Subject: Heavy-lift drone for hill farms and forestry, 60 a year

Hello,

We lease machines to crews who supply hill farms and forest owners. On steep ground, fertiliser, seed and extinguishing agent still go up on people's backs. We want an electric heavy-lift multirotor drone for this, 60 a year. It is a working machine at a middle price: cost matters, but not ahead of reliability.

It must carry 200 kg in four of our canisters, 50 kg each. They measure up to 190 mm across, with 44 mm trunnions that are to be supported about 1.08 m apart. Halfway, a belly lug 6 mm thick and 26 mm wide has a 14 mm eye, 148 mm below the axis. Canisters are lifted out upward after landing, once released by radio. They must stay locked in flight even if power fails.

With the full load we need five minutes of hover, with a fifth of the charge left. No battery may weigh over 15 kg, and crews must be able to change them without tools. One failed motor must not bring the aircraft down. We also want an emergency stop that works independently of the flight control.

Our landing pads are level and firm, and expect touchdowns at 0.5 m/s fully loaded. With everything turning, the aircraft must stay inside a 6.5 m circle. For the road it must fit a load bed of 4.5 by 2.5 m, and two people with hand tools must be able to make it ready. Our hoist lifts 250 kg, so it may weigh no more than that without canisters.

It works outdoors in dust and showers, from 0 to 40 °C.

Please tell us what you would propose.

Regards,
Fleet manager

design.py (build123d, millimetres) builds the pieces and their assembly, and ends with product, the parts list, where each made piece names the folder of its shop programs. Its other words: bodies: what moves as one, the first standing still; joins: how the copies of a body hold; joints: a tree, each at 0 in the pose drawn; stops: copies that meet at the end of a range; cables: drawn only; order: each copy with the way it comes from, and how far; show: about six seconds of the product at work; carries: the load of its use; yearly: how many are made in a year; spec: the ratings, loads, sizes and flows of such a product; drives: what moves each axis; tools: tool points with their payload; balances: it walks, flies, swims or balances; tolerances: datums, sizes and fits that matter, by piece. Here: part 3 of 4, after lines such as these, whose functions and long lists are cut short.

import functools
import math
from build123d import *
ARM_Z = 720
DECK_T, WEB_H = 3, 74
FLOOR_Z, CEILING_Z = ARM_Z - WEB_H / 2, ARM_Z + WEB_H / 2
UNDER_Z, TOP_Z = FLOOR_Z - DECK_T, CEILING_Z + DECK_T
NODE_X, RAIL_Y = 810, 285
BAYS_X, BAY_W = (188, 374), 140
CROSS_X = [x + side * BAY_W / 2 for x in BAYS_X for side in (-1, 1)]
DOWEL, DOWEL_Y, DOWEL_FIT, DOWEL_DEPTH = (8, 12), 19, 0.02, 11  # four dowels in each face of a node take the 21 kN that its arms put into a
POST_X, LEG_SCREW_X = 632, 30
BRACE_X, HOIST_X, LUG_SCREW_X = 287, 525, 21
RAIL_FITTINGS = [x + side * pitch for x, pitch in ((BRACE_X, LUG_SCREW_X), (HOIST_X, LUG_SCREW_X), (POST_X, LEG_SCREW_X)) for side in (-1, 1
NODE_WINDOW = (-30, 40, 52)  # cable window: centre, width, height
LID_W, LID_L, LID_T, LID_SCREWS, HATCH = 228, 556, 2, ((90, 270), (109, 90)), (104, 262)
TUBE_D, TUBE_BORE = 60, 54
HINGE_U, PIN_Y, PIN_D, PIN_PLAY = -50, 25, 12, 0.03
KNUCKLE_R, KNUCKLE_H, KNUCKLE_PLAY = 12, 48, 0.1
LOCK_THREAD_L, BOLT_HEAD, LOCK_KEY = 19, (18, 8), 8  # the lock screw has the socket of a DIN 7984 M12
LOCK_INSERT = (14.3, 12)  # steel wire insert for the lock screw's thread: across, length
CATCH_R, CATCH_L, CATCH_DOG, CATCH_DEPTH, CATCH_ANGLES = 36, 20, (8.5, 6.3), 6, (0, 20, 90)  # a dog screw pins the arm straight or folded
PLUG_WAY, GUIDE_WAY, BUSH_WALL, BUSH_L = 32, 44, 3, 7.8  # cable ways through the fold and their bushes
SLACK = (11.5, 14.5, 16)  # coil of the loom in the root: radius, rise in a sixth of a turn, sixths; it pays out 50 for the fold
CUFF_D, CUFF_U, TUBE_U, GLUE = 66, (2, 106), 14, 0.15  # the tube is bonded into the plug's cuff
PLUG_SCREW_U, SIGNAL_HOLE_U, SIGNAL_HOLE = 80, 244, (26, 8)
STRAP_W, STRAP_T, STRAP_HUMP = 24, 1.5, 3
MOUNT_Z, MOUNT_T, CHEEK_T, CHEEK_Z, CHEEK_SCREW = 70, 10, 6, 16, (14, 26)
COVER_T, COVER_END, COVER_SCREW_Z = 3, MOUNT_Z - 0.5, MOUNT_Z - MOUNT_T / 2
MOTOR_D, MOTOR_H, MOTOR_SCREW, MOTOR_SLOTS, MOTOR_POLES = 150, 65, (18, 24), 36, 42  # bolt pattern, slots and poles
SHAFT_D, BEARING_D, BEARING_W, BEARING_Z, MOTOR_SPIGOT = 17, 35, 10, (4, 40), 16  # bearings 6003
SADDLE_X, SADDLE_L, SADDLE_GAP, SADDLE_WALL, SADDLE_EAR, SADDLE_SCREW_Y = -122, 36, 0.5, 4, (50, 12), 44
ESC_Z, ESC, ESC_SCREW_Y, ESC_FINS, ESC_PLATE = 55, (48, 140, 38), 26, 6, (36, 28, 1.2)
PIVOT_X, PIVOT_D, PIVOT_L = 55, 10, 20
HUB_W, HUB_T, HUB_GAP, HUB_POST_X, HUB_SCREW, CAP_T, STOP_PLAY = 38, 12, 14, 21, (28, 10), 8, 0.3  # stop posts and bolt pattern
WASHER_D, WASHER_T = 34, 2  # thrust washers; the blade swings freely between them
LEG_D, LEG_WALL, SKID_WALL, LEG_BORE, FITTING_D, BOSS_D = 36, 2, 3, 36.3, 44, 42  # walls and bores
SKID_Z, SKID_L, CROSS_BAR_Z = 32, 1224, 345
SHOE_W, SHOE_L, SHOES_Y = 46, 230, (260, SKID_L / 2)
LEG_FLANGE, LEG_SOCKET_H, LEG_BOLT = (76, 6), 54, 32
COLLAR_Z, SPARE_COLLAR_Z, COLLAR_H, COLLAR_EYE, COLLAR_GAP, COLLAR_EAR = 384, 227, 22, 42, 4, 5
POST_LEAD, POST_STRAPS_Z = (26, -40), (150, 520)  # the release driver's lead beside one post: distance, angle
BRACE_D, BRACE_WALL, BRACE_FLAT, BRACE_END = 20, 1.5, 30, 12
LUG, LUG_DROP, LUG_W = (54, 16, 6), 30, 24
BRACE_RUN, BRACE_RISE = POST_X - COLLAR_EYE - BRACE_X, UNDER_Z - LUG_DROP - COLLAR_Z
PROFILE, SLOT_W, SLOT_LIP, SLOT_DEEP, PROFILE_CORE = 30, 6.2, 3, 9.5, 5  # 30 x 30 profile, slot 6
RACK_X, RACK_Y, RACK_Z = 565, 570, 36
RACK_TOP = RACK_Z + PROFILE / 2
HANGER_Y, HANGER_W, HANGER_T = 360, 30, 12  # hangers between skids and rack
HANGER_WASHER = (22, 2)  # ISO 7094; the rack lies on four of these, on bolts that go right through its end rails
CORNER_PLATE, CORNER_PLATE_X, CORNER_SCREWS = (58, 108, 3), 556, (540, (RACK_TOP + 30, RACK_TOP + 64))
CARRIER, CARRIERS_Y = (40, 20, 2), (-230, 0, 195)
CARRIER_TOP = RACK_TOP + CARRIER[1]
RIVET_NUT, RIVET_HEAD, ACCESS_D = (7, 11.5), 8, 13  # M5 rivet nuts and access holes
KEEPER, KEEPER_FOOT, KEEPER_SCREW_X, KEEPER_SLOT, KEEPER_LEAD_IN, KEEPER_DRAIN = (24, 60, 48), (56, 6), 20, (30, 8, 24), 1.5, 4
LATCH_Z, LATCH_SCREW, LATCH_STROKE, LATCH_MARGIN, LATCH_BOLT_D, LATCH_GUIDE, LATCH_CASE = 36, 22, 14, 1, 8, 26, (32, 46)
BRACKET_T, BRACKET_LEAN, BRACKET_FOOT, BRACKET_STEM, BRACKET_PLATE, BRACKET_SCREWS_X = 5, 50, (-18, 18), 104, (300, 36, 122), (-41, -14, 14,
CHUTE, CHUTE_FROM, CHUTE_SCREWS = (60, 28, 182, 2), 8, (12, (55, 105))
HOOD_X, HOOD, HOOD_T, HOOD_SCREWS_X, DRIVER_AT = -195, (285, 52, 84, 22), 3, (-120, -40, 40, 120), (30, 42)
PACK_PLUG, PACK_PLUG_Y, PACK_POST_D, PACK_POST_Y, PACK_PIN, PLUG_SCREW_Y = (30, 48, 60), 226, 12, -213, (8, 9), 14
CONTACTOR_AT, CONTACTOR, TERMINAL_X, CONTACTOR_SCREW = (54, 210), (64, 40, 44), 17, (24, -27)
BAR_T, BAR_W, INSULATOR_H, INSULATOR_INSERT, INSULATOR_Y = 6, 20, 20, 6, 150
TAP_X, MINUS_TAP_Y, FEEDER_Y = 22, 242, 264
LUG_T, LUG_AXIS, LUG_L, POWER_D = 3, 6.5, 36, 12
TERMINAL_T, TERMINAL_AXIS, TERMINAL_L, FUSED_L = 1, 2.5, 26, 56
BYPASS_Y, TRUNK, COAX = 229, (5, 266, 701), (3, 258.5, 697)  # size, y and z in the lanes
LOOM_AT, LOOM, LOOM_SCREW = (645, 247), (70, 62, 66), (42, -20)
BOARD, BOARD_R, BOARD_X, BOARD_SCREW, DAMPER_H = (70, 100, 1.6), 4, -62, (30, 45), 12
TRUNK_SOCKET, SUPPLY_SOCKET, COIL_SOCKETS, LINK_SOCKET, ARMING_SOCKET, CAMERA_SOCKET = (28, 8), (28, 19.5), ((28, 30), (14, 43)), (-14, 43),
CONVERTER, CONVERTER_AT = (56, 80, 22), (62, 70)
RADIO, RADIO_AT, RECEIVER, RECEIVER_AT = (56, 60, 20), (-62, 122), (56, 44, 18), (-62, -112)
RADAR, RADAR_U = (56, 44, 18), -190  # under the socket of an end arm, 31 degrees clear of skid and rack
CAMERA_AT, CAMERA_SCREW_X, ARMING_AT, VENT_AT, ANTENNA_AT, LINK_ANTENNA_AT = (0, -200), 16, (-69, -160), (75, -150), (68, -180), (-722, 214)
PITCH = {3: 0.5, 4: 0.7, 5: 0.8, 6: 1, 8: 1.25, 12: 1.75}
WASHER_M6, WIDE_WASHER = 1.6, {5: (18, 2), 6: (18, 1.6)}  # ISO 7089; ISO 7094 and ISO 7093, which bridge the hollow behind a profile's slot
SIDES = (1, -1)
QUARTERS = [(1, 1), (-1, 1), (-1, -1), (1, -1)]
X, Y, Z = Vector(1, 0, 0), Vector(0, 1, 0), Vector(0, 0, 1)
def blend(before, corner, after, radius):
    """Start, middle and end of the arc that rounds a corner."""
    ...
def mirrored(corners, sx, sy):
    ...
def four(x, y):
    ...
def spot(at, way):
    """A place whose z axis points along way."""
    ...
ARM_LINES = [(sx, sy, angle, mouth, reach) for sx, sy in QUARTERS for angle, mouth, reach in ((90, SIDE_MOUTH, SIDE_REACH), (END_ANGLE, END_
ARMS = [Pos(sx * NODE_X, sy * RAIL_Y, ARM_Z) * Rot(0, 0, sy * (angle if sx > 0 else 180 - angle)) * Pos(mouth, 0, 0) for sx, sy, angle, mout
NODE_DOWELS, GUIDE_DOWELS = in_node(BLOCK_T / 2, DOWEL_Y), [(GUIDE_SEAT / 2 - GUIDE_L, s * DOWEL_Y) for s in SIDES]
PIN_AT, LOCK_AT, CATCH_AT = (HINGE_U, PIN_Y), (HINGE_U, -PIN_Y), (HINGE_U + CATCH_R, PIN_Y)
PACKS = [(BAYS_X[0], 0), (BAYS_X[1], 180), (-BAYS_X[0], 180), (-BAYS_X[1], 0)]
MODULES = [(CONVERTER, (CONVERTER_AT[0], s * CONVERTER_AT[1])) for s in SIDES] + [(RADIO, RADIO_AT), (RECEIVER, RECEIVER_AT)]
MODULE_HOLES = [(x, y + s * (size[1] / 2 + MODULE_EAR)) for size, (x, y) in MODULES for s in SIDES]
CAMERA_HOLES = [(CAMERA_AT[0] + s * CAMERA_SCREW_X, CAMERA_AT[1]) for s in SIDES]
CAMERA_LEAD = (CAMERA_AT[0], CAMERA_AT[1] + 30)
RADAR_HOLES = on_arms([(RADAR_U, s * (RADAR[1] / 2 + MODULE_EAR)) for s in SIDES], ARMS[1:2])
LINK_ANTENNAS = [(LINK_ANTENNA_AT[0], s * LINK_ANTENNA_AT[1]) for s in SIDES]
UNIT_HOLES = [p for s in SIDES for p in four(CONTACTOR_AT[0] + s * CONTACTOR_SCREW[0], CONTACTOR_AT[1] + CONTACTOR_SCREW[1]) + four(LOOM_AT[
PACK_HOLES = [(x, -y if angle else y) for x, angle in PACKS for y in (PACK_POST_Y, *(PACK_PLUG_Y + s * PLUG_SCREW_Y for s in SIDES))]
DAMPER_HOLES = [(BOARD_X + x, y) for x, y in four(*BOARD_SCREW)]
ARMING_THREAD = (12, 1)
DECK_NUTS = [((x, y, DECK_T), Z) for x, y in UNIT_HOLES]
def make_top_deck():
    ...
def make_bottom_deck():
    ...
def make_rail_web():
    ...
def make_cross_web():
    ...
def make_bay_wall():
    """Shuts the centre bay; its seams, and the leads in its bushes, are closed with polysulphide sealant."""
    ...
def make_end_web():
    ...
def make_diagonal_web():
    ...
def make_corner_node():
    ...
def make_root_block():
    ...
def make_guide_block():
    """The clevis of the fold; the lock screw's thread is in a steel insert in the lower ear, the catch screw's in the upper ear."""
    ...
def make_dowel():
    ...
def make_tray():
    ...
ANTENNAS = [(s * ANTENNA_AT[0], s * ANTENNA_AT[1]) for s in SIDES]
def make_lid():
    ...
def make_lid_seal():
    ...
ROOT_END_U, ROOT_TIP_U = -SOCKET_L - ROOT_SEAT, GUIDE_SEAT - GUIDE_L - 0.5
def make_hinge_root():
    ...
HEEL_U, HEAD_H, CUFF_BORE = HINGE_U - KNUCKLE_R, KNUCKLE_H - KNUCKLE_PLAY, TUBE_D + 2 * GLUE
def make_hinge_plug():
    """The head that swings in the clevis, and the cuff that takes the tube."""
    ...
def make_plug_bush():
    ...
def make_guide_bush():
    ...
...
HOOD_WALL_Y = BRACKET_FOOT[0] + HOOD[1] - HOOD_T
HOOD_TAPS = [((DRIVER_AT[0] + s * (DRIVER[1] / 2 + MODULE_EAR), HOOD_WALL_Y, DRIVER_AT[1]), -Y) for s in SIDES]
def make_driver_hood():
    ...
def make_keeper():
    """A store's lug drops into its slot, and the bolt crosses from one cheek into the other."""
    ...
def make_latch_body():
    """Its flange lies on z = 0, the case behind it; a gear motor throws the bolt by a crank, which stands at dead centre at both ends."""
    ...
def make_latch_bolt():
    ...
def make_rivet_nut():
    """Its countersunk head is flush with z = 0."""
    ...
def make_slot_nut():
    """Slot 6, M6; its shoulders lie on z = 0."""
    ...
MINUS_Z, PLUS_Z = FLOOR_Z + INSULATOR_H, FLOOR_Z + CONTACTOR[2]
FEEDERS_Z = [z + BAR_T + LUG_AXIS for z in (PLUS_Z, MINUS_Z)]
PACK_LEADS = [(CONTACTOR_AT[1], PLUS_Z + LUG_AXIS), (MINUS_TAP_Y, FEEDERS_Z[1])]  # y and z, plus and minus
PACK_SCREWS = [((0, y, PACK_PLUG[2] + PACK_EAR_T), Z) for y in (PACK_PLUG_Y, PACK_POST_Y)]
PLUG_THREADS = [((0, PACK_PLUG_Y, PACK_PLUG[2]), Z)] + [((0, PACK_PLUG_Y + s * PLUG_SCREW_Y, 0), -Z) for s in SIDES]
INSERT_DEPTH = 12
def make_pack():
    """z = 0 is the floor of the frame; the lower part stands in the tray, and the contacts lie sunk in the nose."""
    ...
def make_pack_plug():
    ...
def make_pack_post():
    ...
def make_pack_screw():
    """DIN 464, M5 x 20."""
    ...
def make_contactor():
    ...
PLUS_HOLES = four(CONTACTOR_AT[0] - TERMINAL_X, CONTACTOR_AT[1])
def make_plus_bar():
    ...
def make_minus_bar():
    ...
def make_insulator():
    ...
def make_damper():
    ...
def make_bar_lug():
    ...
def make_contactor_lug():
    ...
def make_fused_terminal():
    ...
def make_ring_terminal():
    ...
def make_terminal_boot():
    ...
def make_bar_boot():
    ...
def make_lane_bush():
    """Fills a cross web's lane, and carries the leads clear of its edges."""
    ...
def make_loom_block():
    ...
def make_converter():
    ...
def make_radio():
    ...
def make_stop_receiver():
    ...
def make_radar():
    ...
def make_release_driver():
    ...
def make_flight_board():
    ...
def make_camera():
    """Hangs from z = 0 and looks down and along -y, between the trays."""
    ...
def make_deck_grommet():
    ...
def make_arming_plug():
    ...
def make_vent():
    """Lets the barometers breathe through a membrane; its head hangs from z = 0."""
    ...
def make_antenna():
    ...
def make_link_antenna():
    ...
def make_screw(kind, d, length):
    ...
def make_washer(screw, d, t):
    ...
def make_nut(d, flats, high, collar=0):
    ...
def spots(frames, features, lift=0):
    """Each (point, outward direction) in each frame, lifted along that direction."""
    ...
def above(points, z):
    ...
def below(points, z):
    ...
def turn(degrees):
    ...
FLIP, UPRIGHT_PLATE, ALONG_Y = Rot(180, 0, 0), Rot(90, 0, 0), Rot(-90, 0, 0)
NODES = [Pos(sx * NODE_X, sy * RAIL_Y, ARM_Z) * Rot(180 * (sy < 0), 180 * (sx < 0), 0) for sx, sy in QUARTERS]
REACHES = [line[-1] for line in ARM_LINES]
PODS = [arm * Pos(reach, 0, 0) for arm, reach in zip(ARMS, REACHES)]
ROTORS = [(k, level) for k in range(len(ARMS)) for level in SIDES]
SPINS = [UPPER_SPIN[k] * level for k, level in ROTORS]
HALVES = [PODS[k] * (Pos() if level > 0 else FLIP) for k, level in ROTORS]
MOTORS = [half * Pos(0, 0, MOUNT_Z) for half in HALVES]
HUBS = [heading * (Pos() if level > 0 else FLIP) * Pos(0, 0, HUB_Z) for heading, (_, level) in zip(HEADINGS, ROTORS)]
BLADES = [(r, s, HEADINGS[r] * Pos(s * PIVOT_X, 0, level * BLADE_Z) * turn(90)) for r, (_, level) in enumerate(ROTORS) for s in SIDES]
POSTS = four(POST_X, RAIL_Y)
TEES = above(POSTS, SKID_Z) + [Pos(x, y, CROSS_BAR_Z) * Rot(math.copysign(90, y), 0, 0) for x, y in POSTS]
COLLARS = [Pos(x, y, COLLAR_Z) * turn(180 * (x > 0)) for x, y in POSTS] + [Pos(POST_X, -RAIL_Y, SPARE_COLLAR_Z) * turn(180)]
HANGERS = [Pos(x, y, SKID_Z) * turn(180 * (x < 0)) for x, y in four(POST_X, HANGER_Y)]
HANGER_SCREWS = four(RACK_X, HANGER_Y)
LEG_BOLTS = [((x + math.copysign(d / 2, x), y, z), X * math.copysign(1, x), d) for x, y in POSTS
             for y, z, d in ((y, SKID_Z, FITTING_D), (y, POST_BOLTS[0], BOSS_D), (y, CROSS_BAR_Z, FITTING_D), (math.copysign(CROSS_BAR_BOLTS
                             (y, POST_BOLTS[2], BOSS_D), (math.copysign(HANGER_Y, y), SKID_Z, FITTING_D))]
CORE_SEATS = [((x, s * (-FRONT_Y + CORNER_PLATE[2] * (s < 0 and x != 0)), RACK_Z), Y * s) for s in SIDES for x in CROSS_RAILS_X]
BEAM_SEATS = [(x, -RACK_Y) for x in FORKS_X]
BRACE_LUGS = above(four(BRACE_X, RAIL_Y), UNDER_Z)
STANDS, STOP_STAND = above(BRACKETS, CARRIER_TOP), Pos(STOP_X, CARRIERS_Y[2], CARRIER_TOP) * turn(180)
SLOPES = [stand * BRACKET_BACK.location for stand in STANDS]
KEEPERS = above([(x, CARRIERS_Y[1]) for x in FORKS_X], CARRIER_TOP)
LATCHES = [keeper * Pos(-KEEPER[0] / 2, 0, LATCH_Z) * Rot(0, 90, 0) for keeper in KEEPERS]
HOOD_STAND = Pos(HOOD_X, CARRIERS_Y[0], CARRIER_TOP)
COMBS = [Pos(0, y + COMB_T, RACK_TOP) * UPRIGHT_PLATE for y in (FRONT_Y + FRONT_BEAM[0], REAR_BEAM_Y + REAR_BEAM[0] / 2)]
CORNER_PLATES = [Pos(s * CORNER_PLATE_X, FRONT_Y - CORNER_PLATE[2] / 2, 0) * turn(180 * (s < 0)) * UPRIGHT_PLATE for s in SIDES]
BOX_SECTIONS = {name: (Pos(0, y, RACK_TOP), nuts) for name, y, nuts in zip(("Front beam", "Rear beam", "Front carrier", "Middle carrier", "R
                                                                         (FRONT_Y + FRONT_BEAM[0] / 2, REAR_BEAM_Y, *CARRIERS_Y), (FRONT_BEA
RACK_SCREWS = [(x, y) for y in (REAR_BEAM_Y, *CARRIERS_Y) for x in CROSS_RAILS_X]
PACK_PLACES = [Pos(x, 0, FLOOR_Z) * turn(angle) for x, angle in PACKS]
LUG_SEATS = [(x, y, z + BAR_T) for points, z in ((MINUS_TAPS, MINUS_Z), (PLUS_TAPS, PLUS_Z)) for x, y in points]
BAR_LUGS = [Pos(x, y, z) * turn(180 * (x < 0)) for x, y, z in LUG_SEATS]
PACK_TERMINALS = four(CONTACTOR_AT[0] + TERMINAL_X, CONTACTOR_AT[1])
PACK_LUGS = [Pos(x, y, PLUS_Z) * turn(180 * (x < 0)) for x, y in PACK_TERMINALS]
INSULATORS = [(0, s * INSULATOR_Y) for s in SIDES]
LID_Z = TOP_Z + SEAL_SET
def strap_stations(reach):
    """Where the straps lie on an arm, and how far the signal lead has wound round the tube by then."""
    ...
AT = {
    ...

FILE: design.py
    "Cover screw": spots(HALVES, COVER_TAP, COVER_T),
    "Motor base": MOTORS,
    "Motor stator": MOTORS,
    "Motor bearing": [motor * Pos(0, 0, z) for motor in MOTORS for z in BEARING_Z],
    "Motor bell": [hub * Pos(0, 0, -MOTOR_H) for hub in HUBS],
    "Motor screw": spots(MOTORS, [((x, y, -MOUNT_T), -Z) for x, y in four(*MOTOR_SCREW)]),
    "Hub": HUBS,
    "Hub cap": [hub * Pos(0, 0, HUB_T + HUB_GAP) for hub in HUBS],
    "Hub screw": [hub * Pos(x, y, HUB_T + HUB_GAP + CAP_T - HUB_SCREW_SINK) for hub in HUBS for x, y in four(*HUB_SCREW)],
    "Pivot screw": [hub * Pos(s * PIVOT_X, 0, HUB_T) for hub in HUBS for s in SIDES],
    "Blade washer": [hub * Pos(s * PIVOT_X, 0, HUB_T + z) for hub in HUBS for s in SIDES for z in (WASHER_T / 2, HUB_GAP - WASHER_T / 2)],
    "CCW blade": [place for r, _, place in BLADES if SPINS[r] > 0],
    "CW blade": [place for r, _, place in BLADES if SPINS[r] < 0],
    "Leg socket": below(POSTS, UNDER_Z),
    "Lug": BRACE_LUGS + above(four(HOIST_X, RAIL_Y), UNDER_Z),
    "Fitting screw": [p for x in RAIL_FITTINGS for p in below(four(x, RAIL_Y), UNDER_Z - (LEG_FLANGE[1] if x > POST_X - FITTING_D else LUG[2]))],
    "Post": above(POSTS, 0),
    "Cross bar": [Pos(s * POST_X, 0, CROSS_BAR_Z) * ALONG_Y for s in SIDES],
    "Skid": [Pos(s * POST_X, 0, SKID_Z) * ALONG_Y for s in SIDES],
    "Skid shoe": [Pos(x, y, SKID_Z) * turn(180 * (y > 0)) * UPRIGHT_PLATE for end in SHOES_Y for x, y in four(POST_X, end)],
    "Tee": TEES,
    "Leg bolt": [spot(at, way) for at, way, d in LEG_BOLTS if d == FITTING_D],
    "Socket bolt": [spot(at, way) for at, way, d in LEG_BOLTS if d == BOSS_D],
    "Post strap": [Pos(POST_X, -RAIL_Y, z) * turn(POST_LEAD[1] - 90) * Rot(0, 90, 0) for z in POST_STRAPS_Z],
    "Leg nut": [spot(Vector(at) - way * d, -way) for at, way, d in LEG_BOLTS if d == FITTING_D],
    "Socket nut": [spot(Vector(at) - way * d, -way) for at, way, d in LEG_BOLTS if d == BOSS_D],
    "Brace collar": COLLARS,
    "Brace": [collar * Pos(COLLAR_EYE, 0, 0) * Rot(0, -math.degrees(math.atan2(BRACE_RISE, BRACE_RUN)), 0) for collar in COLLARS[:4]],
    "Brace bolt": spots(COLLARS, [((COLLAR_EYE, -COLLAR_HALF, 0), -Y)]),
    "Lug bolt": spots(BRACE_LUGS, [((0, -BRACE_WALL, -LUG_DROP), -Y)]),
    "Brace nut": spots(COLLARS, [((COLLAR_EYE, COLLAR_HALF, 0), Y)]) + spots(BRACE_LUGS, [((0, LUG[1] / 2, -LUG_DROP), Y)]),
    "Hanger": HANGERS,
    "Hanger washer": below(HANGER_SCREWS, RACK_TOP - PROFILE),
    "Hanger screw": below(HANGER_SCREWS, RACK_TOP - PROFILE - HANGER_WASHER[1]),
    "Hanger nut": above(HANGER_SCREWS, RACK_TOP + HANGER_T),
    "Cross rail": [Pos(0, 0, RACK_Z) * turn(90)],
    "End rail": [Pos(s * RACK_X, 0, RACK_Z) * turn(90) for s in SIDES],
    "Long rail": [Pos(0, s * RACK_Y, RACK_Z) for s in SIDES],
    "Core washer": spots([Pos()], CORE_SEATS),
    "Core screw": spots([Pos()], CORE_SEATS, WIDE_WASHER[6][1]),
    "Slot nut": [Pos(x, y, RACK_TOP - SLOT_LIP) * turn(90) for x, y in RACK_SCREWS if x == 0],
    **{name: [place] for name, (place, _) in BOX_SECTIONS.items()},
    "Rivet nut": [nut for place, nuts in BOX_SECTIONS.values() for nut in spots([place], nuts)],
    "Rack washer": above(RACK_SCREWS, RACK_TOP + CARRIER[2]),
    "Rack screw": above(RACK_SCREWS, RACK_TOP + CARRIER[2] + WASHER_M6),
    "Beam washer": below(BEAM_SEATS, RACK_TOP - PROFILE),
    "Beam screw": below(BEAM_SEATS, RACK_TOP - PROFILE - WIDE_WASHER[5][1]),
    "Corner plate": CORNER_PLATES,
    "Plate screw": spots(BOX_SECTIONS["Front beam"][:1], CORNER_NUTS, CORNER_PLATE[2]) + above(BRACKET_SCREWS, CARRIER_TOP + BRACKET_T) + above(HOOD_SCREWS, CARRIER_TOP + HOOD_T),
    "Cradle comb": COMBS,
    "Comb screw": spots(COMBS, [((x, z, 0), -Z) for x, z in COMB_HOLES]),
    "Release bracket": STANDS,
    "Stop bracket": [STOP_STAND],
    "Stop screw": spots([STOP_STAND * BRACKET_BACK.location], [((x, y, 0), -Z) for x, y in STUD_HOLES]),
    "Chute": [slope * Pos(0, CHUTE_FROM, BRACKET_T) * turn(90) for slope in SLOPES],
    "Chute screw": [slope * Pos(x, y, BRACKET_T + CHUTE[3]) for slope in SLOPES for x, y in CHUTE_HOLES],
    "Keeper": KEEPERS,
    "Keeper screw": above(KEEPER_SCREWS, CARRIER_TOP + KEEPER_FOOT[1]),
    "Latch body": LATCHES,
    "Latch bolt": LATCHES,
    "Latch screw": [latch * Pos(0, s * LATCH_SCREW, KEEPER[0]) for latch in LATCHES for s in SIDES],
    "Driver hood": [HOOD_STAND],
    "Release driver": [HOOD_STAND * Pos(DRIVER_AT[0], HOOD_WALL_Y, DRIVER_AT[1]) * UPRIGHT_PLATE * turn(90)],
    "Pack": PACK_PLACES,
    "Pack screw": spots(PACK_PLACES, PACK_SCREWS),
    "Pack plug": PACK_PLACES,
    "Pack post": [place * Pos(0, PACK_POST_Y, 0) for place in PACK_PLACES],
    "Floor screw": below(PACK_HOLES, UNDER_Z),
    "Contactor": [Pos(x, y, FLOOR_Z) * turn(180 * (y < 0)) for x, y in four(*CONTACTOR_AT)],
    "Loom block": [Pos(x, y, FLOOR_Z) * turn(180 * (y < 0)) for x, y in four(*LOOM_AT)],
    "Deck nut": spots([Pos(0, 0, UNDER_Z)], DECK_NUTS),
    "Unit screw": above(UNIT_HOLES, FLOOR_Z + 4),
    "Insulator": above(INSULATORS, FLOOR_Z),
    "Insulator screw": below(INSULATORS, UNDER_Z),
    "Ring terminal": above(INSULATORS, MINUS_Z + BAR_T),
    "Bar screw": above(INSULATORS, MINUS_Z + BAR_T + TERMINAL_T),
    "Minus bar": [Pos(0, 0, MINUS_Z)],
    "Plus bar": [Pos(0, 0, PLUS_Z)],
    "Bar lug": BAR_LUGS,
    "Bar boot": BAR_LUGS,
    "Terminal screw": [Pos(x, y, z + LUG_T) for x, y, z in LUG_SEATS],
    "Contactor lug": PACK_LUGS,
    "Fused terminal": [Pos(x, y, PLUS_Z + LUG_T) * turn(math.copysign(90, -y)) for x, y in PACK_TERMINALS if x > 0],
    "Contactor screw": [Pos(x, y, PLUS_Z + LUG_T + TERMINAL_T * (x > 0)) for x, y in PACK_TERMINALS] + above(PLUS_HOLES, PLUS_Z + BAR_T),
    "Terminal boot": PACK_LUGS,
    "Lane bush": [Pos(s * x, 0, ARM_Z) * turn(90 * side) * UPRIGHT_PLATE for x in CROSS_X for s in SIDES for side in SIDES],
    "Converter": above([at for _, at in MODULES[:2]], FLOOR_Z),
    "Radio": above([RADIO_AT], FLOOR_Z),
    "Stop receiver": above([RECEIVER_AT], FLOOR_Z),
    "Radar": [ARMS[1] * Pos(RADAR_U, 0, UNDER_Z - ARM_Z) * FLIP],
    "Camera": above([CAMERA_AT], UNDER_Z),
    "Deck grommet": above([CAMERA_LEAD], UNDER_Z),
    "Module screw": above(MODULE_HOLES, FLOOR_Z + 3) + below(CAMERA_HOLES + RADAR_HOLES, UNDER_Z - 3) + spots([HOOD_STAND], HOOD_TAPS, 3),
    "Damper": above(DAMPER_HOLES, FLOOR_Z),
    "Flight board": [Pos(BOARD_X, 0, FLOOR_Z + DAMPER_H)],
    "Damper screw": below(DAMPER_HOLES, UNDER_Z) + above(DAMPER_HOLES, FLOOR_Z + DAMPER_H + BOARD[2]),
    "Arming plug": above([ARMING_AT], UNDER_Z),
    "Arming nut": above([ARMING_AT], FLOOR_Z),
    "Vent": above([VENT_AT], UNDER_Z),
    "Vent nut": above([VENT_AT], FLOOR_Z),
    "Antenna": above(ANTENNAS, LID_Z + LID_T),
    "Link antenna": below(LINK_ANTENNAS, UNDER_Z),
    "Antenna nut": below(ANTENNAS, LID_Z) + above(LINK_ANTENNAS, FLOOR_Z),
}

# Every screw that stays in a tapped hole goes in with medium thread locker; through bolts have nylon-insert nuts, and those across tubes are only snug.
SCREWS = {
    "Bottom web screw": ("ISO7380", 3, 12), "Top web screw": ("ISO7380", 3, 12), "Bottom deck screw": ("ISO7380", 5, 12), "Top deck screw": ("ISO7380", 5, 12), "Lid screw": ("ISO7380", 3, 8),
    "Root screw": ("ISO7380", 4, 16), "Plug screw": ("ISO7380", 3, 6), "Saddle screw": ("ISO4762", 5, 25), "Controller screw": ("ISO4762", 4, 25), "Clamp screw": ("ISO4762", 5, 20),
    "Dog screw": ("ISO7380", 5, 10), "Cheek screw": ("ISO7380", 5, 16), "Cover screw": ("ISO7380", 4, 10), "Motor screw": ("ISO4762", 6, 20), "Hub screw": ("ISO4762", 5, 40),
    "Fitting screw": ("ISO4762", 5, 20), "Leg bolt": ("ISO4762", 6, 55), "Brace bolt": ("ISO4762", 6, 25), "Hanger screw": ("ISO7380", 6, 55), "Core screw": ("ISO7380", 6, 50),
    "Rack screw": ("ISO7380", 6, 12), "Plate screw": ("ISO7380", 5, 16), "Comb screw": ("ISO7380", 5, 20), "Latch screw": ("ISO7380", 4, 30),
    "Beam screw": ("ISO7380", 5, 40), "Keeper screw": ("ISO7380", 5, 16), "Chute screw": ("ISO7380", 4, 8), "Stop screw": ("ISO4762", 8, 10),
    "Floor screw": ("ISO7380", 5, 12), "Unit screw": ("ISO4762", 5, 12), "Insulator screw": ("ISO7380", 6, 8), "Terminal screw": ("ISO4762", 6, 10), "Module screw": ("ISO7380", 3, 6),
    "Damper screw": ("ISO7380", 3, 6), "Phase plug screw": ("ISO7380", 3, 10), "Socket bolt": ("ISO4762", 5, 50), "Lug bolt": ("ISO4762", 6, 20), "Bar screw": ("ISO7380", 6, 12), "Contactor screw": ("ISO4762", 8, 16),
}


def placed(name, piece=None):
    piece = piece or make_screw(*SCREWS[name])
    return [place * piece for place in AT[name]]


if __name__ == "__main__":
    assembly = Compound(children=[
        *placed("Bottom deck", make_bottom_deck()),  # Bottom deck
        *placed("Top deck", make_top_deck()),  # Top deck
        *placed("Rail web", make_rail_web()),  # Rail web
        *placed("Bay wall", make_bay_wall()),  # Bay wall
        *placed("Cross web", make_cross_web()),  # Cross web
        *placed("End web", make_end_web()),  # End web
        *placed("Diagonal web", make_diagonal_web()),  # Diagonal web
        *placed("Corner node", make_corner_node()),  # Corner node
        *placed("Root block", make_root_block()),  # Root block
        *placed("Guide block", make_guide_block()),  # Guide block
        *placed("Dowel", make_dowel()),  # Dowel
        *placed("Tray", make_tray()),  # Tray
        *placed("Lid seal", make_lid_seal()),  # Lid seal
        *placed("Lid", make_lid()),  # Lid
        *placed("Bottom web screw"),  # Bottom web screw
        *placed("Top web screw"),  # Top web screw
        *placed("Bottom deck screw"),  # Bottom deck screw
        *placed("Top deck screw"),  # Top deck screw
        *placed("Lid screw"),  # Lid screw
        *placed("Hinge root", make_hinge_root()),  # Hinge root
        *placed("Root screw"),  # Root screw
        *placed("Guide bush", make_guide_bush()),  # Guide bush
        *placed("Catch screw", make_catch_screw()),  # Catch screw
        *placed("Hinge plug", make_hinge_plug()),  # Hinge plug
        *placed("Plug bush", make_plug_bush()),  # Plug bush
        *placed("Hinge pin", make_hinge_pin()),  # Hinge pin
        *placed("Hinge nut", make_nut(10, 16, 8.4, 3)),  # Hinge nut
        *placed("Lock screw", make_lock_screw()),  # Lock screw
        *placed("Lock insert", make_lock_insert()),  # Lock insert
        *placed("Side tube", make_side_tube()),  # Side tube
        *placed("End tube", make_end_tube()),  # End tube
        *placed("Plug screw"),  # Plug screw
        *placed("Strap", make_strap()),  # Strap
        *placed("Grommet", make_grommet()),  # Grommet
        *placed("Saddle", make_saddle()),  # Saddle
        *placed("Saddle screw"),  # Saddle screw
        *placed("Controller", make_controller()),  # Controller
        *placed("Controller screw"),  # Controller screw
        *placed("Phase plug", make_phase_plug()),  # Phase plug
        *placed("Phase plug screw"),  # Phase plug screw
        *placed("Pod clamp", make_pod_clamp()),  # Pod clamp
        *placed("Clamp screw"),  # Clamp screw
        *placed("Dog screw"),  # Dog screw
        *placed("Motor mount", make_motor_mount()),  # Motor mount
        *placed("Cheek screw"),  # Cheek screw
        *placed("Pod cover", make_pod_cover()),  # Pod cover
        *placed("Cover screw"),  # Cover screw

        *placed("Motor base", make_motor_base()),  # Motor base
        *placed("Motor stator", make_motor_stator()),  # Motor stator
        *placed("Motor bearing", make_motor_bearing()),  # Motor bearing
        *placed("Motor bell", make_motor_bell()),  # Motor bell
        *placed("Motor screw"),  # Motor screw
        *placed("Hub", make_hub()),  # Hub
        *placed("Hub cap", make_hub_cap()),  # Hub cap
        *placed("Hub screw"),  # Hub screw
        *placed("Pivot screw", make_pivot_screw()),  # Pivot screw
        *placed("Blade washer", make_blade_washer()),  # Blade washer
        *placed("CCW blade", make_ccw_blade()),  # CCW blade
        *placed("CW blade", make_cw_blade()),  # CW blade
        *placed("Leg socket", make_leg_socket()),  # Leg socket
        *placed("Lug", make_lug()),  # Lug
        *placed("Fitting screw"),  # Fitting screw
        *placed("Post", make_post()),  # Post
        *placed("Cross bar", make_cross_bar()),  # Cross bar
        *placed("Skid", make_skid()),  # Skid
        *placed("Skid shoe", make_skid_shoe()),  # Skid shoe
        *placed("Tee", make_tee()),  # Tee
        *placed("Leg bolt"),  # Leg bolt
        *placed("Socket bolt"),  # Socket bolt
        *placed("Post strap", make_post_strap()),  # Post strap
        *placed("Leg nut", make_nut(6, 10, 5.2, 1.8)),  # Leg nut
        *placed("Socket nut", make_nut(5, 8, 4.7, 1.5)),  # Socket nut
        *placed("Brace collar", make_brace_collar()),  # Brace collar
        *placed("Brace", make_brace()),  # Brace
        *placed("Brace bolt"),  # Brace bolt
        *placed("Lug bolt"),  # Lug bolt
        *placed("Brace nut", make_nut(6, 10, 5.2, 1.8)),  # Brace nut
        *placed("Hanger", make_hanger()),  # Hanger
        *placed("Hanger washer", make_washer(6, *HANGER_WASHER)),  # Hanger washer
        *placed("Hanger screw"),  # Hanger screw
        *placed("Hanger nut", make_nut(6, 10, 5.2, 1.8)),  # Hanger nut
        *placed("Cross rail", make_cross_rail()),  # Cross rail
        *placed("End rail", make_end_rail()),  # End rail
        *placed("Long rail", make_long_rail()),  # Long rail
        *placed("Core washer", make_washer(6, *WIDE_WASHER[6])),  # Core washer
        *placed("Core screw"),  # Core screw
        *placed("Slot nut", make_slot_nut()),  # Slot nut
        *placed("Front beam", make_front_beam()),  # Front beam
        *placed("Rear beam", make_rear_beam()),  # Rear beam
        *placed("Front carrier", make_front_carrier()),  # Front carrier
        *placed("Middle carrier", make_middle_carrier()),  # Middle carrier
        *placed("Rear carrier", make_rear_carrier()),  # Rear carrier
        *placed("Rack washer", make_washer(6, 12, WASHER_M6)),  # Rack washer
        *placed("Rack screw"),  # Rack screw
        *placed("Beam washer", make_washer(5, *WIDE_WASHER[5])),  # Beam washer
        *placed("Beam screw"),  # Beam screw
        *placed("Rivet nut", make_rivet_nut()),  # Rivet nut
        *placed("Corner plate", make_corner_plate()),  # Corner plate
        *placed("Plate screw"),  # Plate screw
        *placed("Cradle comb", make_cradle_comb()),  # Cradle comb
        *placed("Comb screw"),  # Comb screw
        *placed("Release bracket", make_release_bracket()),  # Release bracket
        *placed("Stop bracket", make_stop_bracket()),  # Stop bracket
        *placed("Stop screw"),  # Stop screw
        *placed("Chute", make_chute()),  # Chute
        *placed("Chute screw"),  # Chute screw
        *placed("Keeper", make_keeper()),  # Keeper
        *placed("Keeper screw"),  # Keeper screw
        *placed("Latch body", make_latch_body()),  # Latch body
        *placed("Latch bolt", make_latch_bolt()),  # Latch bolt
        *placed("Latch screw"),  # Latch screw
        *placed("Driver hood", make_driver_hood()),  # Driver hood
        *placed("Release driver", make_release_driver()),  # Release driver
        *placed("Pack", make_pack()),  # Pack
        *placed("Pack screw", make_pack_screw()),  # Pack screw
        *placed("Pack plug", make_pack_plug()),  # Pack plug
        *placed("Pack post", make_pack_post()),  # Pack post
        *placed("Floor screw"),  # Floor screw
        *placed("Contactor", make_contactor()),  # Contactor
        *placed("Loom block", make_loom_block()),  # Loom block
        *placed("Deck nut", make_rivet_nut()),  # Deck nut
        *placed("Unit screw"),  # Unit screw
        *placed("Insulator", make_insulator()),  # Insulator
        *placed("Insulator screw"),  # Insulator screw
        *placed("Ring terminal", make_ring_terminal()),  # Ring terminal
        *placed("Bar screw"),  # Bar screw
        *placed("Minus bar", make_minus_bar()),  # Minus bar
        *placed("Plus bar", make_plus_bar()),  # Plus bar
        *placed("Bar lug", make_bar_lug()),  # Bar lug
        *placed("Bar boot", make_bar_boot()),  # Bar boot
        *placed("Terminal screw"),  # Terminal screw
        *placed("Contactor lug", make_contactor_lug()),  # Contactor lug
        *placed("Fused terminal", make_fused_terminal()),  # Fused terminal
        *placed("Contactor screw"),  # Contactor screw
        *placed("Terminal boot", make_terminal_boot()),  # Terminal boot
        *placed("Lane bush", make_lane_bush()),  # Lane bush
        *placed("Converter", make_converter()),  # Converter
        *placed("Radio", make_radio()),  # Radio
        *placed("Stop receiver", make_stop_receiver()),  # Stop receiver
        *placed("Radar", make_radar()),  # Radar
        *placed("Camera", make_camera()),  # Camera
        *placed("Deck grommet", make_deck_grommet()),  # Deck grommet
        *placed("Module screw"),  # Module screw
        *placed("Damper", make_damper()),  # Damper
        *placed("Flight board", make_flight_board()),  # Flight board
        *placed("Damper screw"),  # Damper screw
        *placed("Arming plug", make_arming_plug()),  # Arming plug
        *placed("Arming nut", make_nut(12, 18, 6)),  # Arming nut
        *placed("Vent", make_vent()),  # Vent
        *placed("Vent nut", make_nut(12, 18, 6)),  # Vent nut
        *placed("Antenna", make_antenna()),  # Antenna
        *placed("Link antenna", make_link_antenna()),  # Link antenna
        *placed("Antenna nut", make_nut(10, 16, 5)),  # Antenna nut
    ])


# ---------------------------------------------------------------- the product
def copies(name, *numbers):
    """Names of the copies with these indices, or of all."""
    return [f"{name}-{k + 1}" for k in numbers or range(len(AT[name]))]


def share(name, k, parts):
    """The copies that belong to the k-th of so many like assemblies."""
    each = len(AT[name]) // parts
    return copies(name, *range(k * each, (k + 1) * each))


def place_of(copy):
    name, _, number = copy.rpartition("-")
    return AT[name][int(number) - 1]


def point(frame, *at):
    return (frame * Pos(*at)).position


def way_in(frame, way):
    return point(frame, way) - frame.position


def xyz(vector):
    return [round(v, 4) + 0.0 for v in vector]


def thread(male, d, start, end, pitch=None):
    return {"male": male, "d": d, "pitch": pitch or PITCH[d], "from": xyz(start), "to": xyz(end)}


def tapped(d, depth, places):
    return [thread(False, d, at, Vector(at) - way * depth) for at, way in places]


ARM_COUNT, ROTOR_COUNT = len(ARMS), len(ROTORS)
BLACK, BRIGHT, GREY = "black anodised", "#e4e6e8 anodised", "#6b7278 anodised"
AL_7075, AL_6061, AL_5052, AL_6063 = "aluminium 7075-T6", "aluminium 6061-T6", "aluminium 5052-H32", "aluminium 6063-T6"
MADE = {
    (AL_7075, BLACK): ["Bottom deck", "Top deck", "Corner node", "Hinge root", "Guide block", "Hinge plug", "Pod clamp", "Hub", "Hub cap"],
    (AL_6061, BLACK): ["Rail web", "Bay wall", "Cross web", "End web", "Diagonal web", "Root block", "Saddle", "Motor mount", "Leg socket", "Lug", "Post", "Cross bar", "Skid", "Tee", "Brace collar", "Brace", "Hanger", "End rail", "Cradle comb", "Keeper"],
    (AL_6063, BLACK): ["Cross rail", "Long rail"],
    (AL_6063, "#34373a anodised"): ["Front beam", "Rear beam", "Front carrier", "Middle carrier", "Rear carrier"],
    (AL_5052, BLACK): ["Tray"],
    (AL_5052, BRIGHT): ["Lid", "Corner plate", "Release bracket", "Chute"],
    (AL_5052, GREY): ["Driver hood", "Stop bracket"],
    ("PA6-GF30", "black plastic"): ["Pod cover"],
    ("rubber EPDM", "black rubber"): ["Skid shoe", "Lane bush"],
    ("foam", "black rubber"): ["Lid seal"],
    ("copper", "#a3231b paint"): ["Plus bar"],
    ("copper", "black paint"): ["Minus bar"],
    ("FR4", "green"): ["Flight board"],
}
MOTOR = "brushless outrunner motor 13625, 45 KV, 66.6 V, 10 kW peak"
LATCH = "gear motor bolt 12 V 12 W, 25 N, stroke 14, with end switches, self-locking at both ends"
BOUGHT = {  # name as sold, material, finish, grams
    "CCW blade": ("folding propeller blade 55 x 26, CCW, foam-cored, balanced in pairs, 2,400 rpm", "carbon fibre", "#3a3c40 plastic", 195),
    "CW blade": ("folding propeller blade 55 x 26, CW, foam-cored, balanced in pairs, 2,400 rpm", "carbon fibre", "#3a3c40 plastic", 195),
    "Motor base": (MOTOR, "aluminium", BLACK, 260),
    "Motor stator": (MOTOR, "electrical steel, copper", "copper", 1150),
    "Motor bearing": (MOTOR, "bearing steel", "steel", 39),
    "Motor bell": (MOTOR, "aluminium, steel, NdFeB", BLACK, 720),
    "Controller": ("potted field-oriented motor controller, 18S, 80 V, 160 A in and 220 A a phase, CAN with PWM back-up", "aluminium", BLACK, 430),
    "Phase plug": ("in-line motor plug, 3 poles, keyed, latching, 220 A peak", "PA6", "#e8641b plastic", 48),
    "Side tube": ("roll-wrapped carbon fibre tube 60 x 54 x 1056", "carbon fibre", "#2a2b2e plastic", 865),
    "End tube": ("roll-wrapped carbon fibre tube 60 x 54 x 938", "carbon fibre", "#2a2b2e plastic", 770),
    "Hinge pin": ("shoulder screw 12 x 80, M10, ISO 7379, 12.9", "alloy steel 12.9", "blackened steel", 93),
    "Lock screw": ("close-tolerance socket bolt M12 x 80, shank 12 h8, low head, key 8, A4-80, waxed", "stainless steel 316", "stainless steel", 84),
    "Lock insert": ("wire thread insert M12 x 12, free-running, with dry-film lubricant", "stainless steel 304", "stainless steel", 4),
    "Guide bush": ("cable bush 44 x 38 x 8 with rounded lips", "PA6", "black plastic", 3),
    "Plug bush": ("cable bush 32 x 26 x 8 with rounded lips", "PA6", "black plastic", 2),
    "Strap": ("hook-and-loop strap, 24 wide", "fabric", "#121212 fabric", 4),
    "Post strap": ("hook-and-loop strap, 24 wide, short", "fabric", "#121212 fabric", 3),
    "Catch screw": ("socket set screw with dog point ISO 4028 M12 x 20, 45H", "alloy steel 45H", "blackened steel", 13),
    "Core washer": ("large washer ISO7093 M6, 18 x 1.6", "mild steel", "blackened steel", 2.8),
    "Beam washer": ("extra large washer ISO7094 M5, 18 x 2", "mild steel", "blackened steel", 3.6),
    "Hanger washer": ("extra large washer ISO7094 M6, 22 x 2", "mild steel", "blackened steel", 5.4),
    "Grommet": ("oval rubber grommet 48 x 24", "rubber EPDM", "black rubber", 2),  # drawn without its lips, and glued
    "Deck grommet": ("snap-in rubber grommet for a hole of 8, bore 4", "rubber EPDM", "black rubber", 0.3),
    "Pivot screw": ("shoulder screw 10 x 20, M8, ISO 7379, 12.9, with locking patch", "alloy steel 12.9", "blackened steel", 26.6),
    "Blade washer": ("PTFE washer 10.2 x 34 x 2", "PTFE", "black plastic", 3.6),
    "Slot nut": ("T-slot nut for profile, slot 6, M6, steel", "mild steel", "zinc steel", 6.1),
    **dict.fromkeys(("Rivet nut", "Deck nut"), ("blind rivet nut M5, countersunk, knurled, sheet 0.5-3, steel", "mild steel", "zinc steel", 1.7)),  # drawn without the bulge that setting raises
    "Latch body": (LATCH, "steel", "zinc steel", 170),
    "Latch bolt": (LATCH, "stainless steel 304", "steel", 16),
    "Release driver": ("reversing DC motor driver, 4 channels, 12 V 5 A, with stall cut-off, CAN", "aluminium", GREY, 190),
    "Pack": ("flight battery in a hard case with handle, lithium-ion 18S, 66.6 V 30 Ah, 20 C, with protection board, thermistor and fuse", "PC-ABS case, cells", "#b4b8bc plastic", 13000),
    "Pack plug": ("blind-mate battery plug, 2 poles, 300 A and 600 A peak", "PA6, copper", "black plastic", 150),
    "Pack post": ("round aluminium spacer 12 x 60, tapped M5 at both ends", "aluminium", BLACK, 17),
    "Pack screw": ("knurled thumb screw DIN 464 M5 x 20", "stainless steel 303", "blackened steel", 17),
    "Contactor": ("sealed latching DC contactor 100 V 300 A and 600 A peak, with switched pre-charge resistor, closing and trip coil 12 V 3 W", "PBT", "black plastic", 230),
    "Loom block": ("sealed distribution block 100 V 500 A, 4 keyed and fused power sockets, CAN hub with 4 isolated and terminated ports, 4 PWM lines", "PA6, copper", "black plastic", 280),
    "Insulator": ("busbar insulator 22 x 20, two steel inserts M6, 6 deep", "polyester, steel", "#8a2018 plastic", 17),
    "Bar lug": ("tubular cable lug 50 mm2, M6", "copper", "tin", 24),
    "Contactor lug": ("tubular cable lug 50 mm2, M8", "copper", "tin", 24),
    "Fused terminal": ("ring terminal M8 with in-line fuse 3 A 125 V DC", "copper, PA6", "black plastic", 9),
    "Ring terminal": ("insulated ring terminal M6", "copper", "tin", 1.5),
    "Terminal boot": ("insulating boot for a cable lug, M8", "silicone", "red rubber", 6),
    "Bar boot": ("insulating boot for a cable lug, M6", "silicone", "black rubber", 5),
    "Converter": ("isolated DC converter 48-90 V to 12 V, 100 W", "aluminium", BLACK, 150),
    "Radio": ("command and video radio with two-antenna RTK receiver, 3 antenna sockets, 12 V 8 W", "aluminium", BLACK, 90),
    "Stop receiver": ("two-channel radio emergency stop receiver, 4 separate trip outputs from its own capacitor, 2 A contact that is shut only while the transmitter's enable button is held, 12 V 2 W", "aluminium", BLACK, 80),
    "Radar": ("sealed radar altimeter 24 GHz, 12 V 2 W, CAN", "ABS", "black plastic", 60),
    "Camera": ("forward camera on its foot, 12 V 2 W", "aluminium", BLACK, 70),
    "Damper": ("rubber buffer mount 10 x 12, M3 tapped at both ends", "rubber, steel", "black rubber", 2),
    "Arming plug": ("arming switch with pull-out plug, M12 x 1, 12 V 5 A", "brass", BLACK, 25),
    "Antenna": ("helical satellite antenna, stud M10 x 0.75", "ABS", "black plastic", 30),
    "Link antenna": ("dipole stub antenna, stud M10 x 0.75", "ABS", "black plastic", 18),
    "Vent": ("membrane breather vent M12 x 1, IP67", "PA6", "black plastic", 3),
}
BOTH_ENDS = lambda h: [((0, 0, 0), -Z), ((0, 0, h), Z)]
THREADS = {
    "Motor base": tapped(6, MOTOR_TAP_DEPTH, [((x, y, 0), -Z) for x, y in four(*MOTOR_SCREW)]),
    "Motor bell": tapped(5, HUB_TAP_DEPTH, [((x, y, MOTOR_H), Z) for x, y in four(*HUB_SCREW)]),
    "Pivot screw": [thread(True, 8, (0, 0, -2.8), (0, 0, -13))],
    "Slot nut": [thread(False, 6, (0, 0, 0.9), (0, 0, -5))],
    **dict.fromkeys(("Rivet nut", "Deck nut"), tapped(5, RIVET_NUT[1], [((0, 0, 0), Z)])),
    "Hinge pin": [thread(True, 10, (0, 0, -3), (0, 0, -16), 1.5)],
    "Lock screw": [thread(True, PIN_D, (0, 0, LOCK_THREAD_L), (0, 0, 0))],
    "Catch screw": [thread(True, PIN_D, (0, 0, CATCH_L), (0, 0, CATCH_DOG[1]))],
    "Pack screw": [thread(True, 5, (0, 0, 0), (0, 0, -20))],
    "Pack plug": tapped(5, INSERT_DEPTH, PLUG_THREADS),
    "Pack post": tapped(5, INSERT_DEPTH, BOTH_ENDS(PACK_PLUG[2])),
    "Latch body": tapped(4, 8, [((0, s * LATCH_SCREW, 0), Z) for s in SIDES]),
    "Contactor": tapped(8, 14, [((s * TERMINAL_X, 0, CONTACTOR[2]), Z) for s in SIDES]),
    "Insulator": tapped(6, INSULATOR_INSERT, BOTH_ENDS(INSULATOR_H)),
    "Damper": tapped(3, 5, BOTH_ENDS(DAMPER_H)),
    **dict.fromkeys(("Arming plug", "Vent"), [thread(True, ARMING_THREAD[0], (0, 0, 0), (0, 0, 12), ARMING_THREAD[1])]),
    **dict.fromkeys(("Antenna", "Link antenna"), [thread(True, 10, (0, 0, 0), (0, 0, -10), 0.75)]),
    "Guide block": [thread(False, PIN_D, (*CATCH_AT, WEB_H / 2), (*CATCH_AT, KNUCKLE_H / 2))],
    "Lock insert": tapped(PIN_D, LOCK_INSERT[1], [((0, 0, LOCK_INSERT[1]), Z)]),
}
# The nuts of antennas, vent and arming plug are panel nuts, with the sizes of ISO 4035 and a fine thread
STANDARD = {**{name: f"{kind} M{d}x{length}" for name, (kind, d, length) in SCREWS.items()}, "Socket nut": "ISO7040 M5", **dict.fromkeys(("Leg nut", "Brace nut", "Hanger nut"), "ISO7040 M6"),
            "Rack washer": "ISO7089 M6", "Antenna nut": "ISO4035 M10x0.75", "Arming nut": "ISO4035 M12x1", "Vent nut": "ISO4035 M12x1", "Hinge nut": "ISO7040 M10", "Dowel": "ISO2338 {}x{}".format(*DOWEL)}

pieces = {name: {"folder": name.lower().replace(" ", "_"), "material": material, "finish": finish} for (material, finish), names in MADE.items() for name in names}
pieces |= {name: dict(zip(("bought", "material", "finish", "grams"), entry)) for name, entry in BOUGHT.items()}
pieces |= {name: {"bought": size, "finish": "blackened steel"} for name, size in STANDARD.items()}
pieces["Cover screw"]["finish"] = pieces["Cheek screw"]["finish"] = pieces["Stop screw"]["finish"] = pieces["Chute screw"]["finish"] = "stainless steel"
pieces["Strap"]["flexible"] = pieces["Post strap"]["flexible"] = True
for name, threads in THREADS.items():
    pieces[name]["threads"] = threads

TUBES = [tube for pair in zip(copies("Side tube"), copies("End tube")) for tube in pair]
BLADE_COPIES = [f"{'CCW' if SPINS[r] > 0 else 'CW'} blade-{sum(SPINS[q] == SPINS[r] for q, _, _ in BLADES[:k + 1])}" for k, (r, _, _) in enumerate(BLADES)]
ROTOR_NAMES = [f"{'upper' if level > 0 else 'lower'} rotor {k + 1}" for k, level in ROTORS]
ON_ARM = ["Hinge plug", "Plug bush", "Plug screw", "Strap", "Grommet", "Saddle", "Saddle screw", "Controller", "Controller screw", "Phase plug", "Phase plug screw", "Pod clamp", "Clamp screw", "Dog screw",
          "Motor mount", "Cheek screw", "Pod cover", "Cover screw", "Motor base", "Motor stator", "Motor bearing", "Motor screw"]
ON_ROTOR = ["Motor bell", "Hub", "Hub cap", "Hub screw", "Pivot screw", "Blade washer"]
OPEN, BACKED_OFF = 37 * 360, 4 * 360  # the lock screw lifted clear of the head, and the catch's dog out of its hole
# All arms fold anticlockwise. For the road, arms 2 and 6 stop at the middle catch, 41 degrees off the rails: the aircraft is then 4.0 x 2.26 m
STOWED = {n: CATCH_ANGLES[1 if n in (2, 6) else 2] for n in range(1, ARM_COUNT + 1)}
FOLDS_AFTER = {2: (1,), 3: (4, 6), 4: (6,), 6: (5,), 7: (8, 2), 8: (2,)}  # arms that must be stowed before an arm can swing all the way

bodies, joints, stops, joins, drives = {"frame": ["Bottom deck-1"]}, [], [], [], []
for k, arm in enumerate(ARMS):
    n, first = k + 1, FOLDS_AFTER.get(k + 1, ())
    bodies[f"arm {n}"] = [TUBES[k]] + [copy for name in ON_ARM for copy in share(name, k, ARM_COUNT)]
    unlocked = {name: to for m in (n, *first) for name, to in ((f"catch {m}", BACKED_OFF), (f"lock {m}", OPEN))}
    # Both screws are worked by key from above; the lock screw is drawn to 45 N m, and the catch keeps the holes in line for it
    for name, screw, length, seat in ((f"catch {n}", f"Catch screw-{n}", CATCH_L, f"Hinge plug-{n}"), (f"lock {n}", f"Lock screw-{n}", BOLT_L, "Top deck-1")):
        bodies[name] = [screw]
        joints.append({"name": name, "type": "screw", "pitch": PITCH[PIN_D], "on": "frame", "moves": name, "at": xyz(place_of(screw).position), "axis": [0, 0, 1], "range": [0, round(360 * length / PITCH[PIN_D])], "comes_out": True})
        stops.append({"joint": name, "at": 0, "between": [screw, seat]})
    joints.append({"name": f"fold {n}", "type": "hinge", "on": "frame", "moves": f"arm {n}", "at": xyz(point(arm, *PIN_AT, 0)), "axis": [0, 0, 1], "range": [0, CATCH_ANGLES[-1]],
                   "after": {**unlocked, **{f"fold {m}": STOWED[m] for m in first}}, "holds_by": [f"Catch screw-{n}", f"Hinge plug-{n}"]})
    stops += [{"joint": f"fold {n}", "at": at, "between": [f"Guide block-{n}", f"Hinge plug-{n}"]} for at in (0, CATCH_ANGLES[-1])]
    joins += [[f"Hinge plug-{n}", TUBES[k], "glue"], [f"Guide bush-{n}", f"Guide block-{n}", "glue"], [f"Lock insert-{n}", f"Guide block-{n}", "press"], [f"Pod clamp-{n}", TUBES[k], "clamp"]]
    joins += [[bush, f"Hinge plug-{n}", "glue"] for bush in share("Plug bush", k, ARM_COUNT)]
    joins += [[copy, TUBES[k], how] for name, how in (("Saddle", "clamp"), ("Strap", "tie"), ("Grommet", "glue")) for copy in share(name, k, ARM_COUNT)]
for r, ((k, _), name) in enumerate(zip(ROTORS, ROTOR_NAMES)):
    bodies[name] = [copy for piece in ON_ROTOR for copy in share(piece, r, ROTOR_COUNT)]
    joints.append({"name": name, "type": "hinge", "on": f"arm {k + 1}", "moves": name, "at": xyz(HUBS[r].position), "axis": [0, 0, SPINS[r]]})
    # Direct drive: 45 KV is 0.21 N m an ampere, and 2,260 rpm at full throttle under load
    drives.append({"joint": name, "by": [f"Motor stator-{r + 1}", f"Motor bell-{r + 1}"], "rated": 20, "peak": 45, "speed": 13560})
for b, (r, s, place) in enumerate(BLADES):
    bodies[f"blade {b + 1}"] = [BLADE_COPIES[b]]
    joints.append({"name": f"blade {b + 1}", "type": "hinge", "on": ROTOR_NAMES[r], "moves": f"blade {b + 1}", "at": xyz(place.position), "axis": [0, 0, -s], "range": [0, 180]})
for k, latch in enumerate(LATCHES):
    bodies[f"bolt {k + 1}"] = [f"Latch bolt-{k + 1}"]
    joints.append({"name": f"release {k + 1}", "type": "slide", "on": "frame", "moves": f"bolt {k + 1}", "at": xyz(latch.position), "axis": xyz(way_in(latch, -Z)), "range": [0, LATCH_STROKE]})
    drives.append({"joint": f"release {k + 1}", "by": [f"Latch body-{k + 1}", f"Latch bolt-{k + 1}"], "rated": 15, "peak": 25, "speed": 100})
for k in range(len(NODES)):
    hosts = [f"Corner node-{k + 1}"] * 2 * len(NODE_DOWELS) + [block for block in share("Guide block", k, len(NODES)) for _ in range(2 * len(GUIDE_DOWELS))]
    joins += [[dowel, host, "press"] for dowel, host in zip(share("Dowel", k, len(NODES)), hosts)]
joins += [[shoe, f"Skid-{1 + (x < 0)}", "glue"] for shoe, (x, _) in zip(copies("Skid shoe"), POSTS * len(SHOES_Y))]
joins += [[collar, f"Post-{k + 1}", "clamp"] for collar, k in zip(copies("Brace collar"), (0, 1, 2, 3, 3))]
joins += [[nut, f"{name}-1", "crimp"] for nut, name in zip(copies("Rivet nut"), (name for name, (_, nuts) in BOX_SECTIONS.items() for _ in nuts))]
joins.append(["Deck grommet-1", "Bottom deck-1", "snap"])
joins += [[nut, "Bottom deck-1", "crimp"] for nut in copies("Deck nut")]
joins += [[bush, (copies("Bay wall") + copies("Cross web"))[k // 2], "glue"] for k, bush in enumerate(copies("Lane bush"))]
joins += [[band, "Post-4", "tie"] for band in copies("Post strap")]
joins += [[boot, screw, "press"] for boot, screw in zip(copies("Bar boot") + copies("Terminal boot"), copies("Terminal screw") + copies("Contactor screw"))]


def lead(d, colour, route, body="frame", radius=None):
    """A cable along straights through the points of route, bent at 3.3 diameters; a name among the points is the body that carries those after it."""
    marks = []
    for item in route:
        if isinstance(item, str):
            body = item
        else:
            marks.append((body, Vector(item)))
    through = [(marks[0][0], marks[0][1], marks[1][1] - marks[0][1])]
    for (_, a), (on, p), (_, b) in zip(marks, marks[1:], marks[2:]):
        if (p - a).get_angle(b - p) < 4:
            through.append((on, p, b - a))
        else:
            start, _, end = blend(a, p, b, radius or 3.3 * d)
            through += [(on, start, p - a), (on, end, b - p)]
    through.append((marks[-1][0], marks[-1][1], marks[-1][1] - marks[-2][1]))
    return {"d": d, "finish": f"{colour} rubber", "through": [[on, xyz(p), xyz(way.normalized())] for on, p, way in through]}


def through_hinge(k, y, z):
    """From the loom block through node and hinge root, where it lies in a slack coil, to the hinge plug."""
    sx, sy, angle, mouth, _ = ARM_LINES[k]
    arm, aside = ARMS[k], y * sx * sy
    lane = RAIL_Y + NODE_WINDOW[0] + (10 if angle == 90 else -10) + aside
    route = [(sx * (LOOM_AT[0] + LOOM[0] / 2), sy * lane, ARM_Z + z)]
    if angle == 90:
        route.append((point(arm, 0, y, z).X, sy * lane, ARM_Z + z))
    else:
        route += [(sx * (NODE_X - 20), sy * lane, ARM_Z + z), point(arm, 76 - mouth, y, z)]
    (r, rise, sixths), start = SLACK, ROOT_END_U - 8
    for j in range(sixths + 1):
        swing = r * min(1, j / 3, (sixths - j) / 3)
        route.append(point(arm, start + rise * j, y + swing * math.cos(j * math.pi / 3), z + swing * math.sin(j * math.pi / 3)))
    return route + [f"arm {k + 1}", point(arm, HEEL_U + BUSH_L, y, z), point(arm, TUBE_U + 20, y, z)]


def signal_lead(k):
    """Through the hinge, out of the tube's side and round it under the straps, to the upper controller."""
    arm, reach, r = ARMS[k], REACHES[k], TUBE_D / 2 + 2.7
    cable = lead(4, "black", through_hinge(k, 0, 9.7) + [point(arm, 90, 0, 17), point(arm, 150, 15, 12), point(arm, SIGNAL_HOLE_U - 29, 15, 0), point(arm, SIGNAL_HOLE_U + 9, r, 0), point(arm, SIGNAL_HOLE_U + 30, r, 0)])
    stations = strap_stations(reach)[1:]
    marks = [(stations[0][0] - STRAP_W / 2, 0, 0)]
    for (u0, a0), (u1, a1) in zip(stations, stations[1:]):
        run, steps = u1 - u0 - STRAP_W, math.ceil((a1 - a0) / 30)
        marks += [(u0 + STRAP_W / 2 + run * f, a0 + (a1 - a0) * f * f * (3 - 2 * f), math.radians(a1 - a0) * 6 * f * (1 - f) * r / run) for f in (j / steps for j in range(steps + 1))]
    for u, angle, slope in marks + [(stations[-1][0] + STRAP_W / 2, stations[-1][1], 0)]:
        frame = arm * Rot(angle, 0, 0)
        cable["through"].append([f"arm {k + 1}", xyz(point(frame, u, r, 0)), xyz(way_in(frame, Vector(1, 0, slope).normalized()))])
    cable["through"].append([f"arm {k + 1}", xyz(point(PODS[k], ESC_FACE, 24, ESC_Z + 9)), xyz(way_in(arm, X))])
    return cable


def hop(start, height, *onward):
    """Up from a socket on the flight board, and on at that height."""
    x, y = BOARD_X + start[0], start[1]
    return [(x, y, FLOOR_Z + DAMPER_H + BOARD[2] + 6), (x, y, height)] + [p if len(p) == 3 else (*p, height) for p in onward]


# Supply rails
#   66.6 V, 960 A in hover at 400 kg, 2,400 A for seconds: four fused packs, each by 50 mm2 leads through its own contactor to the plus bar, and to the minus bar;
#     a pair of 50 mm2 feeders to each loom block; a fused pair of 16 mm2 leads (60 A, 150 A peak) to each controller; three 10 mm2 phase leads to its motor.
#     The packs hold 8 kWh: with a fifth in reserve, 6 minutes of hover with the full load and 17 without.
#   12 V, 2 x 8 A: two converters, each fused on the pack's side of a contactor, feed the flight board as soon as the packs are in; through four resetting fuses
#     it feeds the closing coils; radio and camera; the stop receiver; and the CAN hubs, radar and release driver, which pulls one bolt at a time.
#   5 V and 3.3 V, 0.15 A: regulators on the flight board.
# The contactors latch, and take no current to stay shut: no reset, fuse or loose plug opens them, and the flight board can only close them.
#   The arming plug lies in the supply of the closing coils, in series with a contact in the stop receiver, which two cores of the receiver's lead from the flight board serve.
#   The plug is fitted while the bus is dead; the pilot closes the contactors by radio, which works only while the loader, standing clear, holds the enable button on the stop transmitter.
#   The stop button is on a transmitter of its own. The stop receiver, with its own antenna, fires each trip coil by a lead of its own, and so cuts the drives.
# Signals: a trunk from the flight board to each loom block carries CAN and a PWM line for each of four controllers, which take over if their CAN falls silent.
#   Each arm's lead (to the upper controller and on to the lower), the radar's and the release driver's has its own isolated port, terminated at both ends.
# The motors have no brakes or encoders.
# Plugs at the units are left off, and so are the ties of the leads and the thin braided sleeve of each arm's loom
ESC_FACE, TRUNK_X, COAX_X, TRIP_Z, ARM_LEAD_D = SADDLE_X - ESC[0] / 2, 98, -91, 716.5, 8.5
POLES = (("red", 1), ("black", -1))
cables = []
for (sx, sy), (pack_x, _) in zip(QUARTERS, (PACKS[0], PACKS[3], PACKS[2], PACKS[1])):
    loom, plug, entry, face = sx * (LOOM_AT[0] - LOOM[0] / 2), abs(pack_x) - PACK_PLUG[0] / 2, CONTACTOR_AT[1], sy * (CONTACTOR_AT[1] - CONTACTOR[1] / 2)
    # The plus lead of an outer pack bows round the inner pack's post
    bow = [(BAYS_X[0] + x, y) for x, y in ((-54, entry), (-16, BYPASS_Y), (16, BYPASS_Y), (54, entry))] * (abs(pack_x) > BAYS_X[0])
    for (colour, _), start, (y, z), between, feeder_z in zip(POLES, (PACK_TERMINALS[0][0], TAP_X), PACK_LEADS, (bow, []), FEEDERS_Z):
        cables.append(lead(POWER_D, colour, [(sx * a, sy * b, z) for a, b in ((start + LUG_L, y), *between, (plug, y))], radius=3.1 * POWER_D))
        cables.append(lead(POWER_D, colour, [(x, sy * FEEDER_Y, feeder_z) for x in (sx * (TAP_X + LUG_L), loom)]))
    d, y, z = TRUNK
    cables.append(lead(d, "black", hop((sx * TRUNK_SOCKET[0], sy * TRUNK_SOCKET[1]), 721, (sx * TRUNK_X, sy * (TRUNK_SOCKET[1] if sx > 0 else 45)), (sx * TRUNK_X, sy * 160, z), (sx * TRUNK_X, sy * y, z), (loom, sy * y, z))))
    coil = mirrored(COIL_SOCKETS, 1, sy)[sx < 0]
    cables.append(lead(3, "black", hop(coil, 719, *([(CONTACTOR_AT[0], coil[1])] if sx > 0 else []), (sx * CONTACTOR_AT[0], face))))
    x, y = RECEIVER_AT[0] + 14, RECEIVER_AT[1] + sy * (10 - 4 * sx)
    cables.append(lead(3, "red", [(x, y, FLOOR_Z + RECEIVER[2]), *((*p, TRIP_Z) for p in ((x, y), (sx * 17, y), (sx * 17, sy * INSULATOR_Y), (sx * 40, face - sy * 14), (sx * 40, face)))]))
for s in SIDES:
    x, y, top, (fuse_x, fuse_y) = CONVERTER_AT[0], s * CONVERTER_AT[1], FLOOR_Z + CONVERTER[2], PACK_TERMINALS[0]
    plus_z, minus_z = PLUS_Z + LUG_T + TERMINAL_AXIS, MINUS_Z + BAR_T + TERMINAL_AXIS
    cables.append(lead(3, "red", [(fuse_x, s * (fuse_y - FUSED_L), plus_z), (fuse_x, y + s * 25, plus_z), (fuse_x, y + s * 25, top)]))
    end = y + s * CONVERTER[1] / 2
    cables.append(lead(3, "black", [(TERMINAL_L, s * INSULATOR_Y, minus_z), (x - 18, s * INSULATOR_Y, minus_z), (x - 18, end + s * 25, minus_z), (x - 18, end + s * 12, top - 7), (x - 18, end, top - 7)]))
    cables.append(lead(3, "red", hop((SUPPLY_SOCKET[0], s * SUPPLY_SOCKET[1]), 722, (x + 14, s * SUPPLY_SOCKET[1]), (x + 14, y - s * 20), (x + 14, y - s * 20, top))))
# The antenna leads go the long way round, so that the lid can be lifted and unplugged
for (x, y), socket, detour in zip(ANTENNAS, (RADIO_AT[0] + 14, RADIO_AT[0] - 6), ([(-75, -165)], [(-102, 150), (-102, 75), (-68, 75)])):
    end = (socket, RADIO_AT[1] + 10)
    cables.append(lead(3, "black", [(x, y, LID_Z + LID_T - 10), *((*p, 741) for p in ((x, y), *detour, end)), (*end, FLOOR_Z + RADIO[2])]))
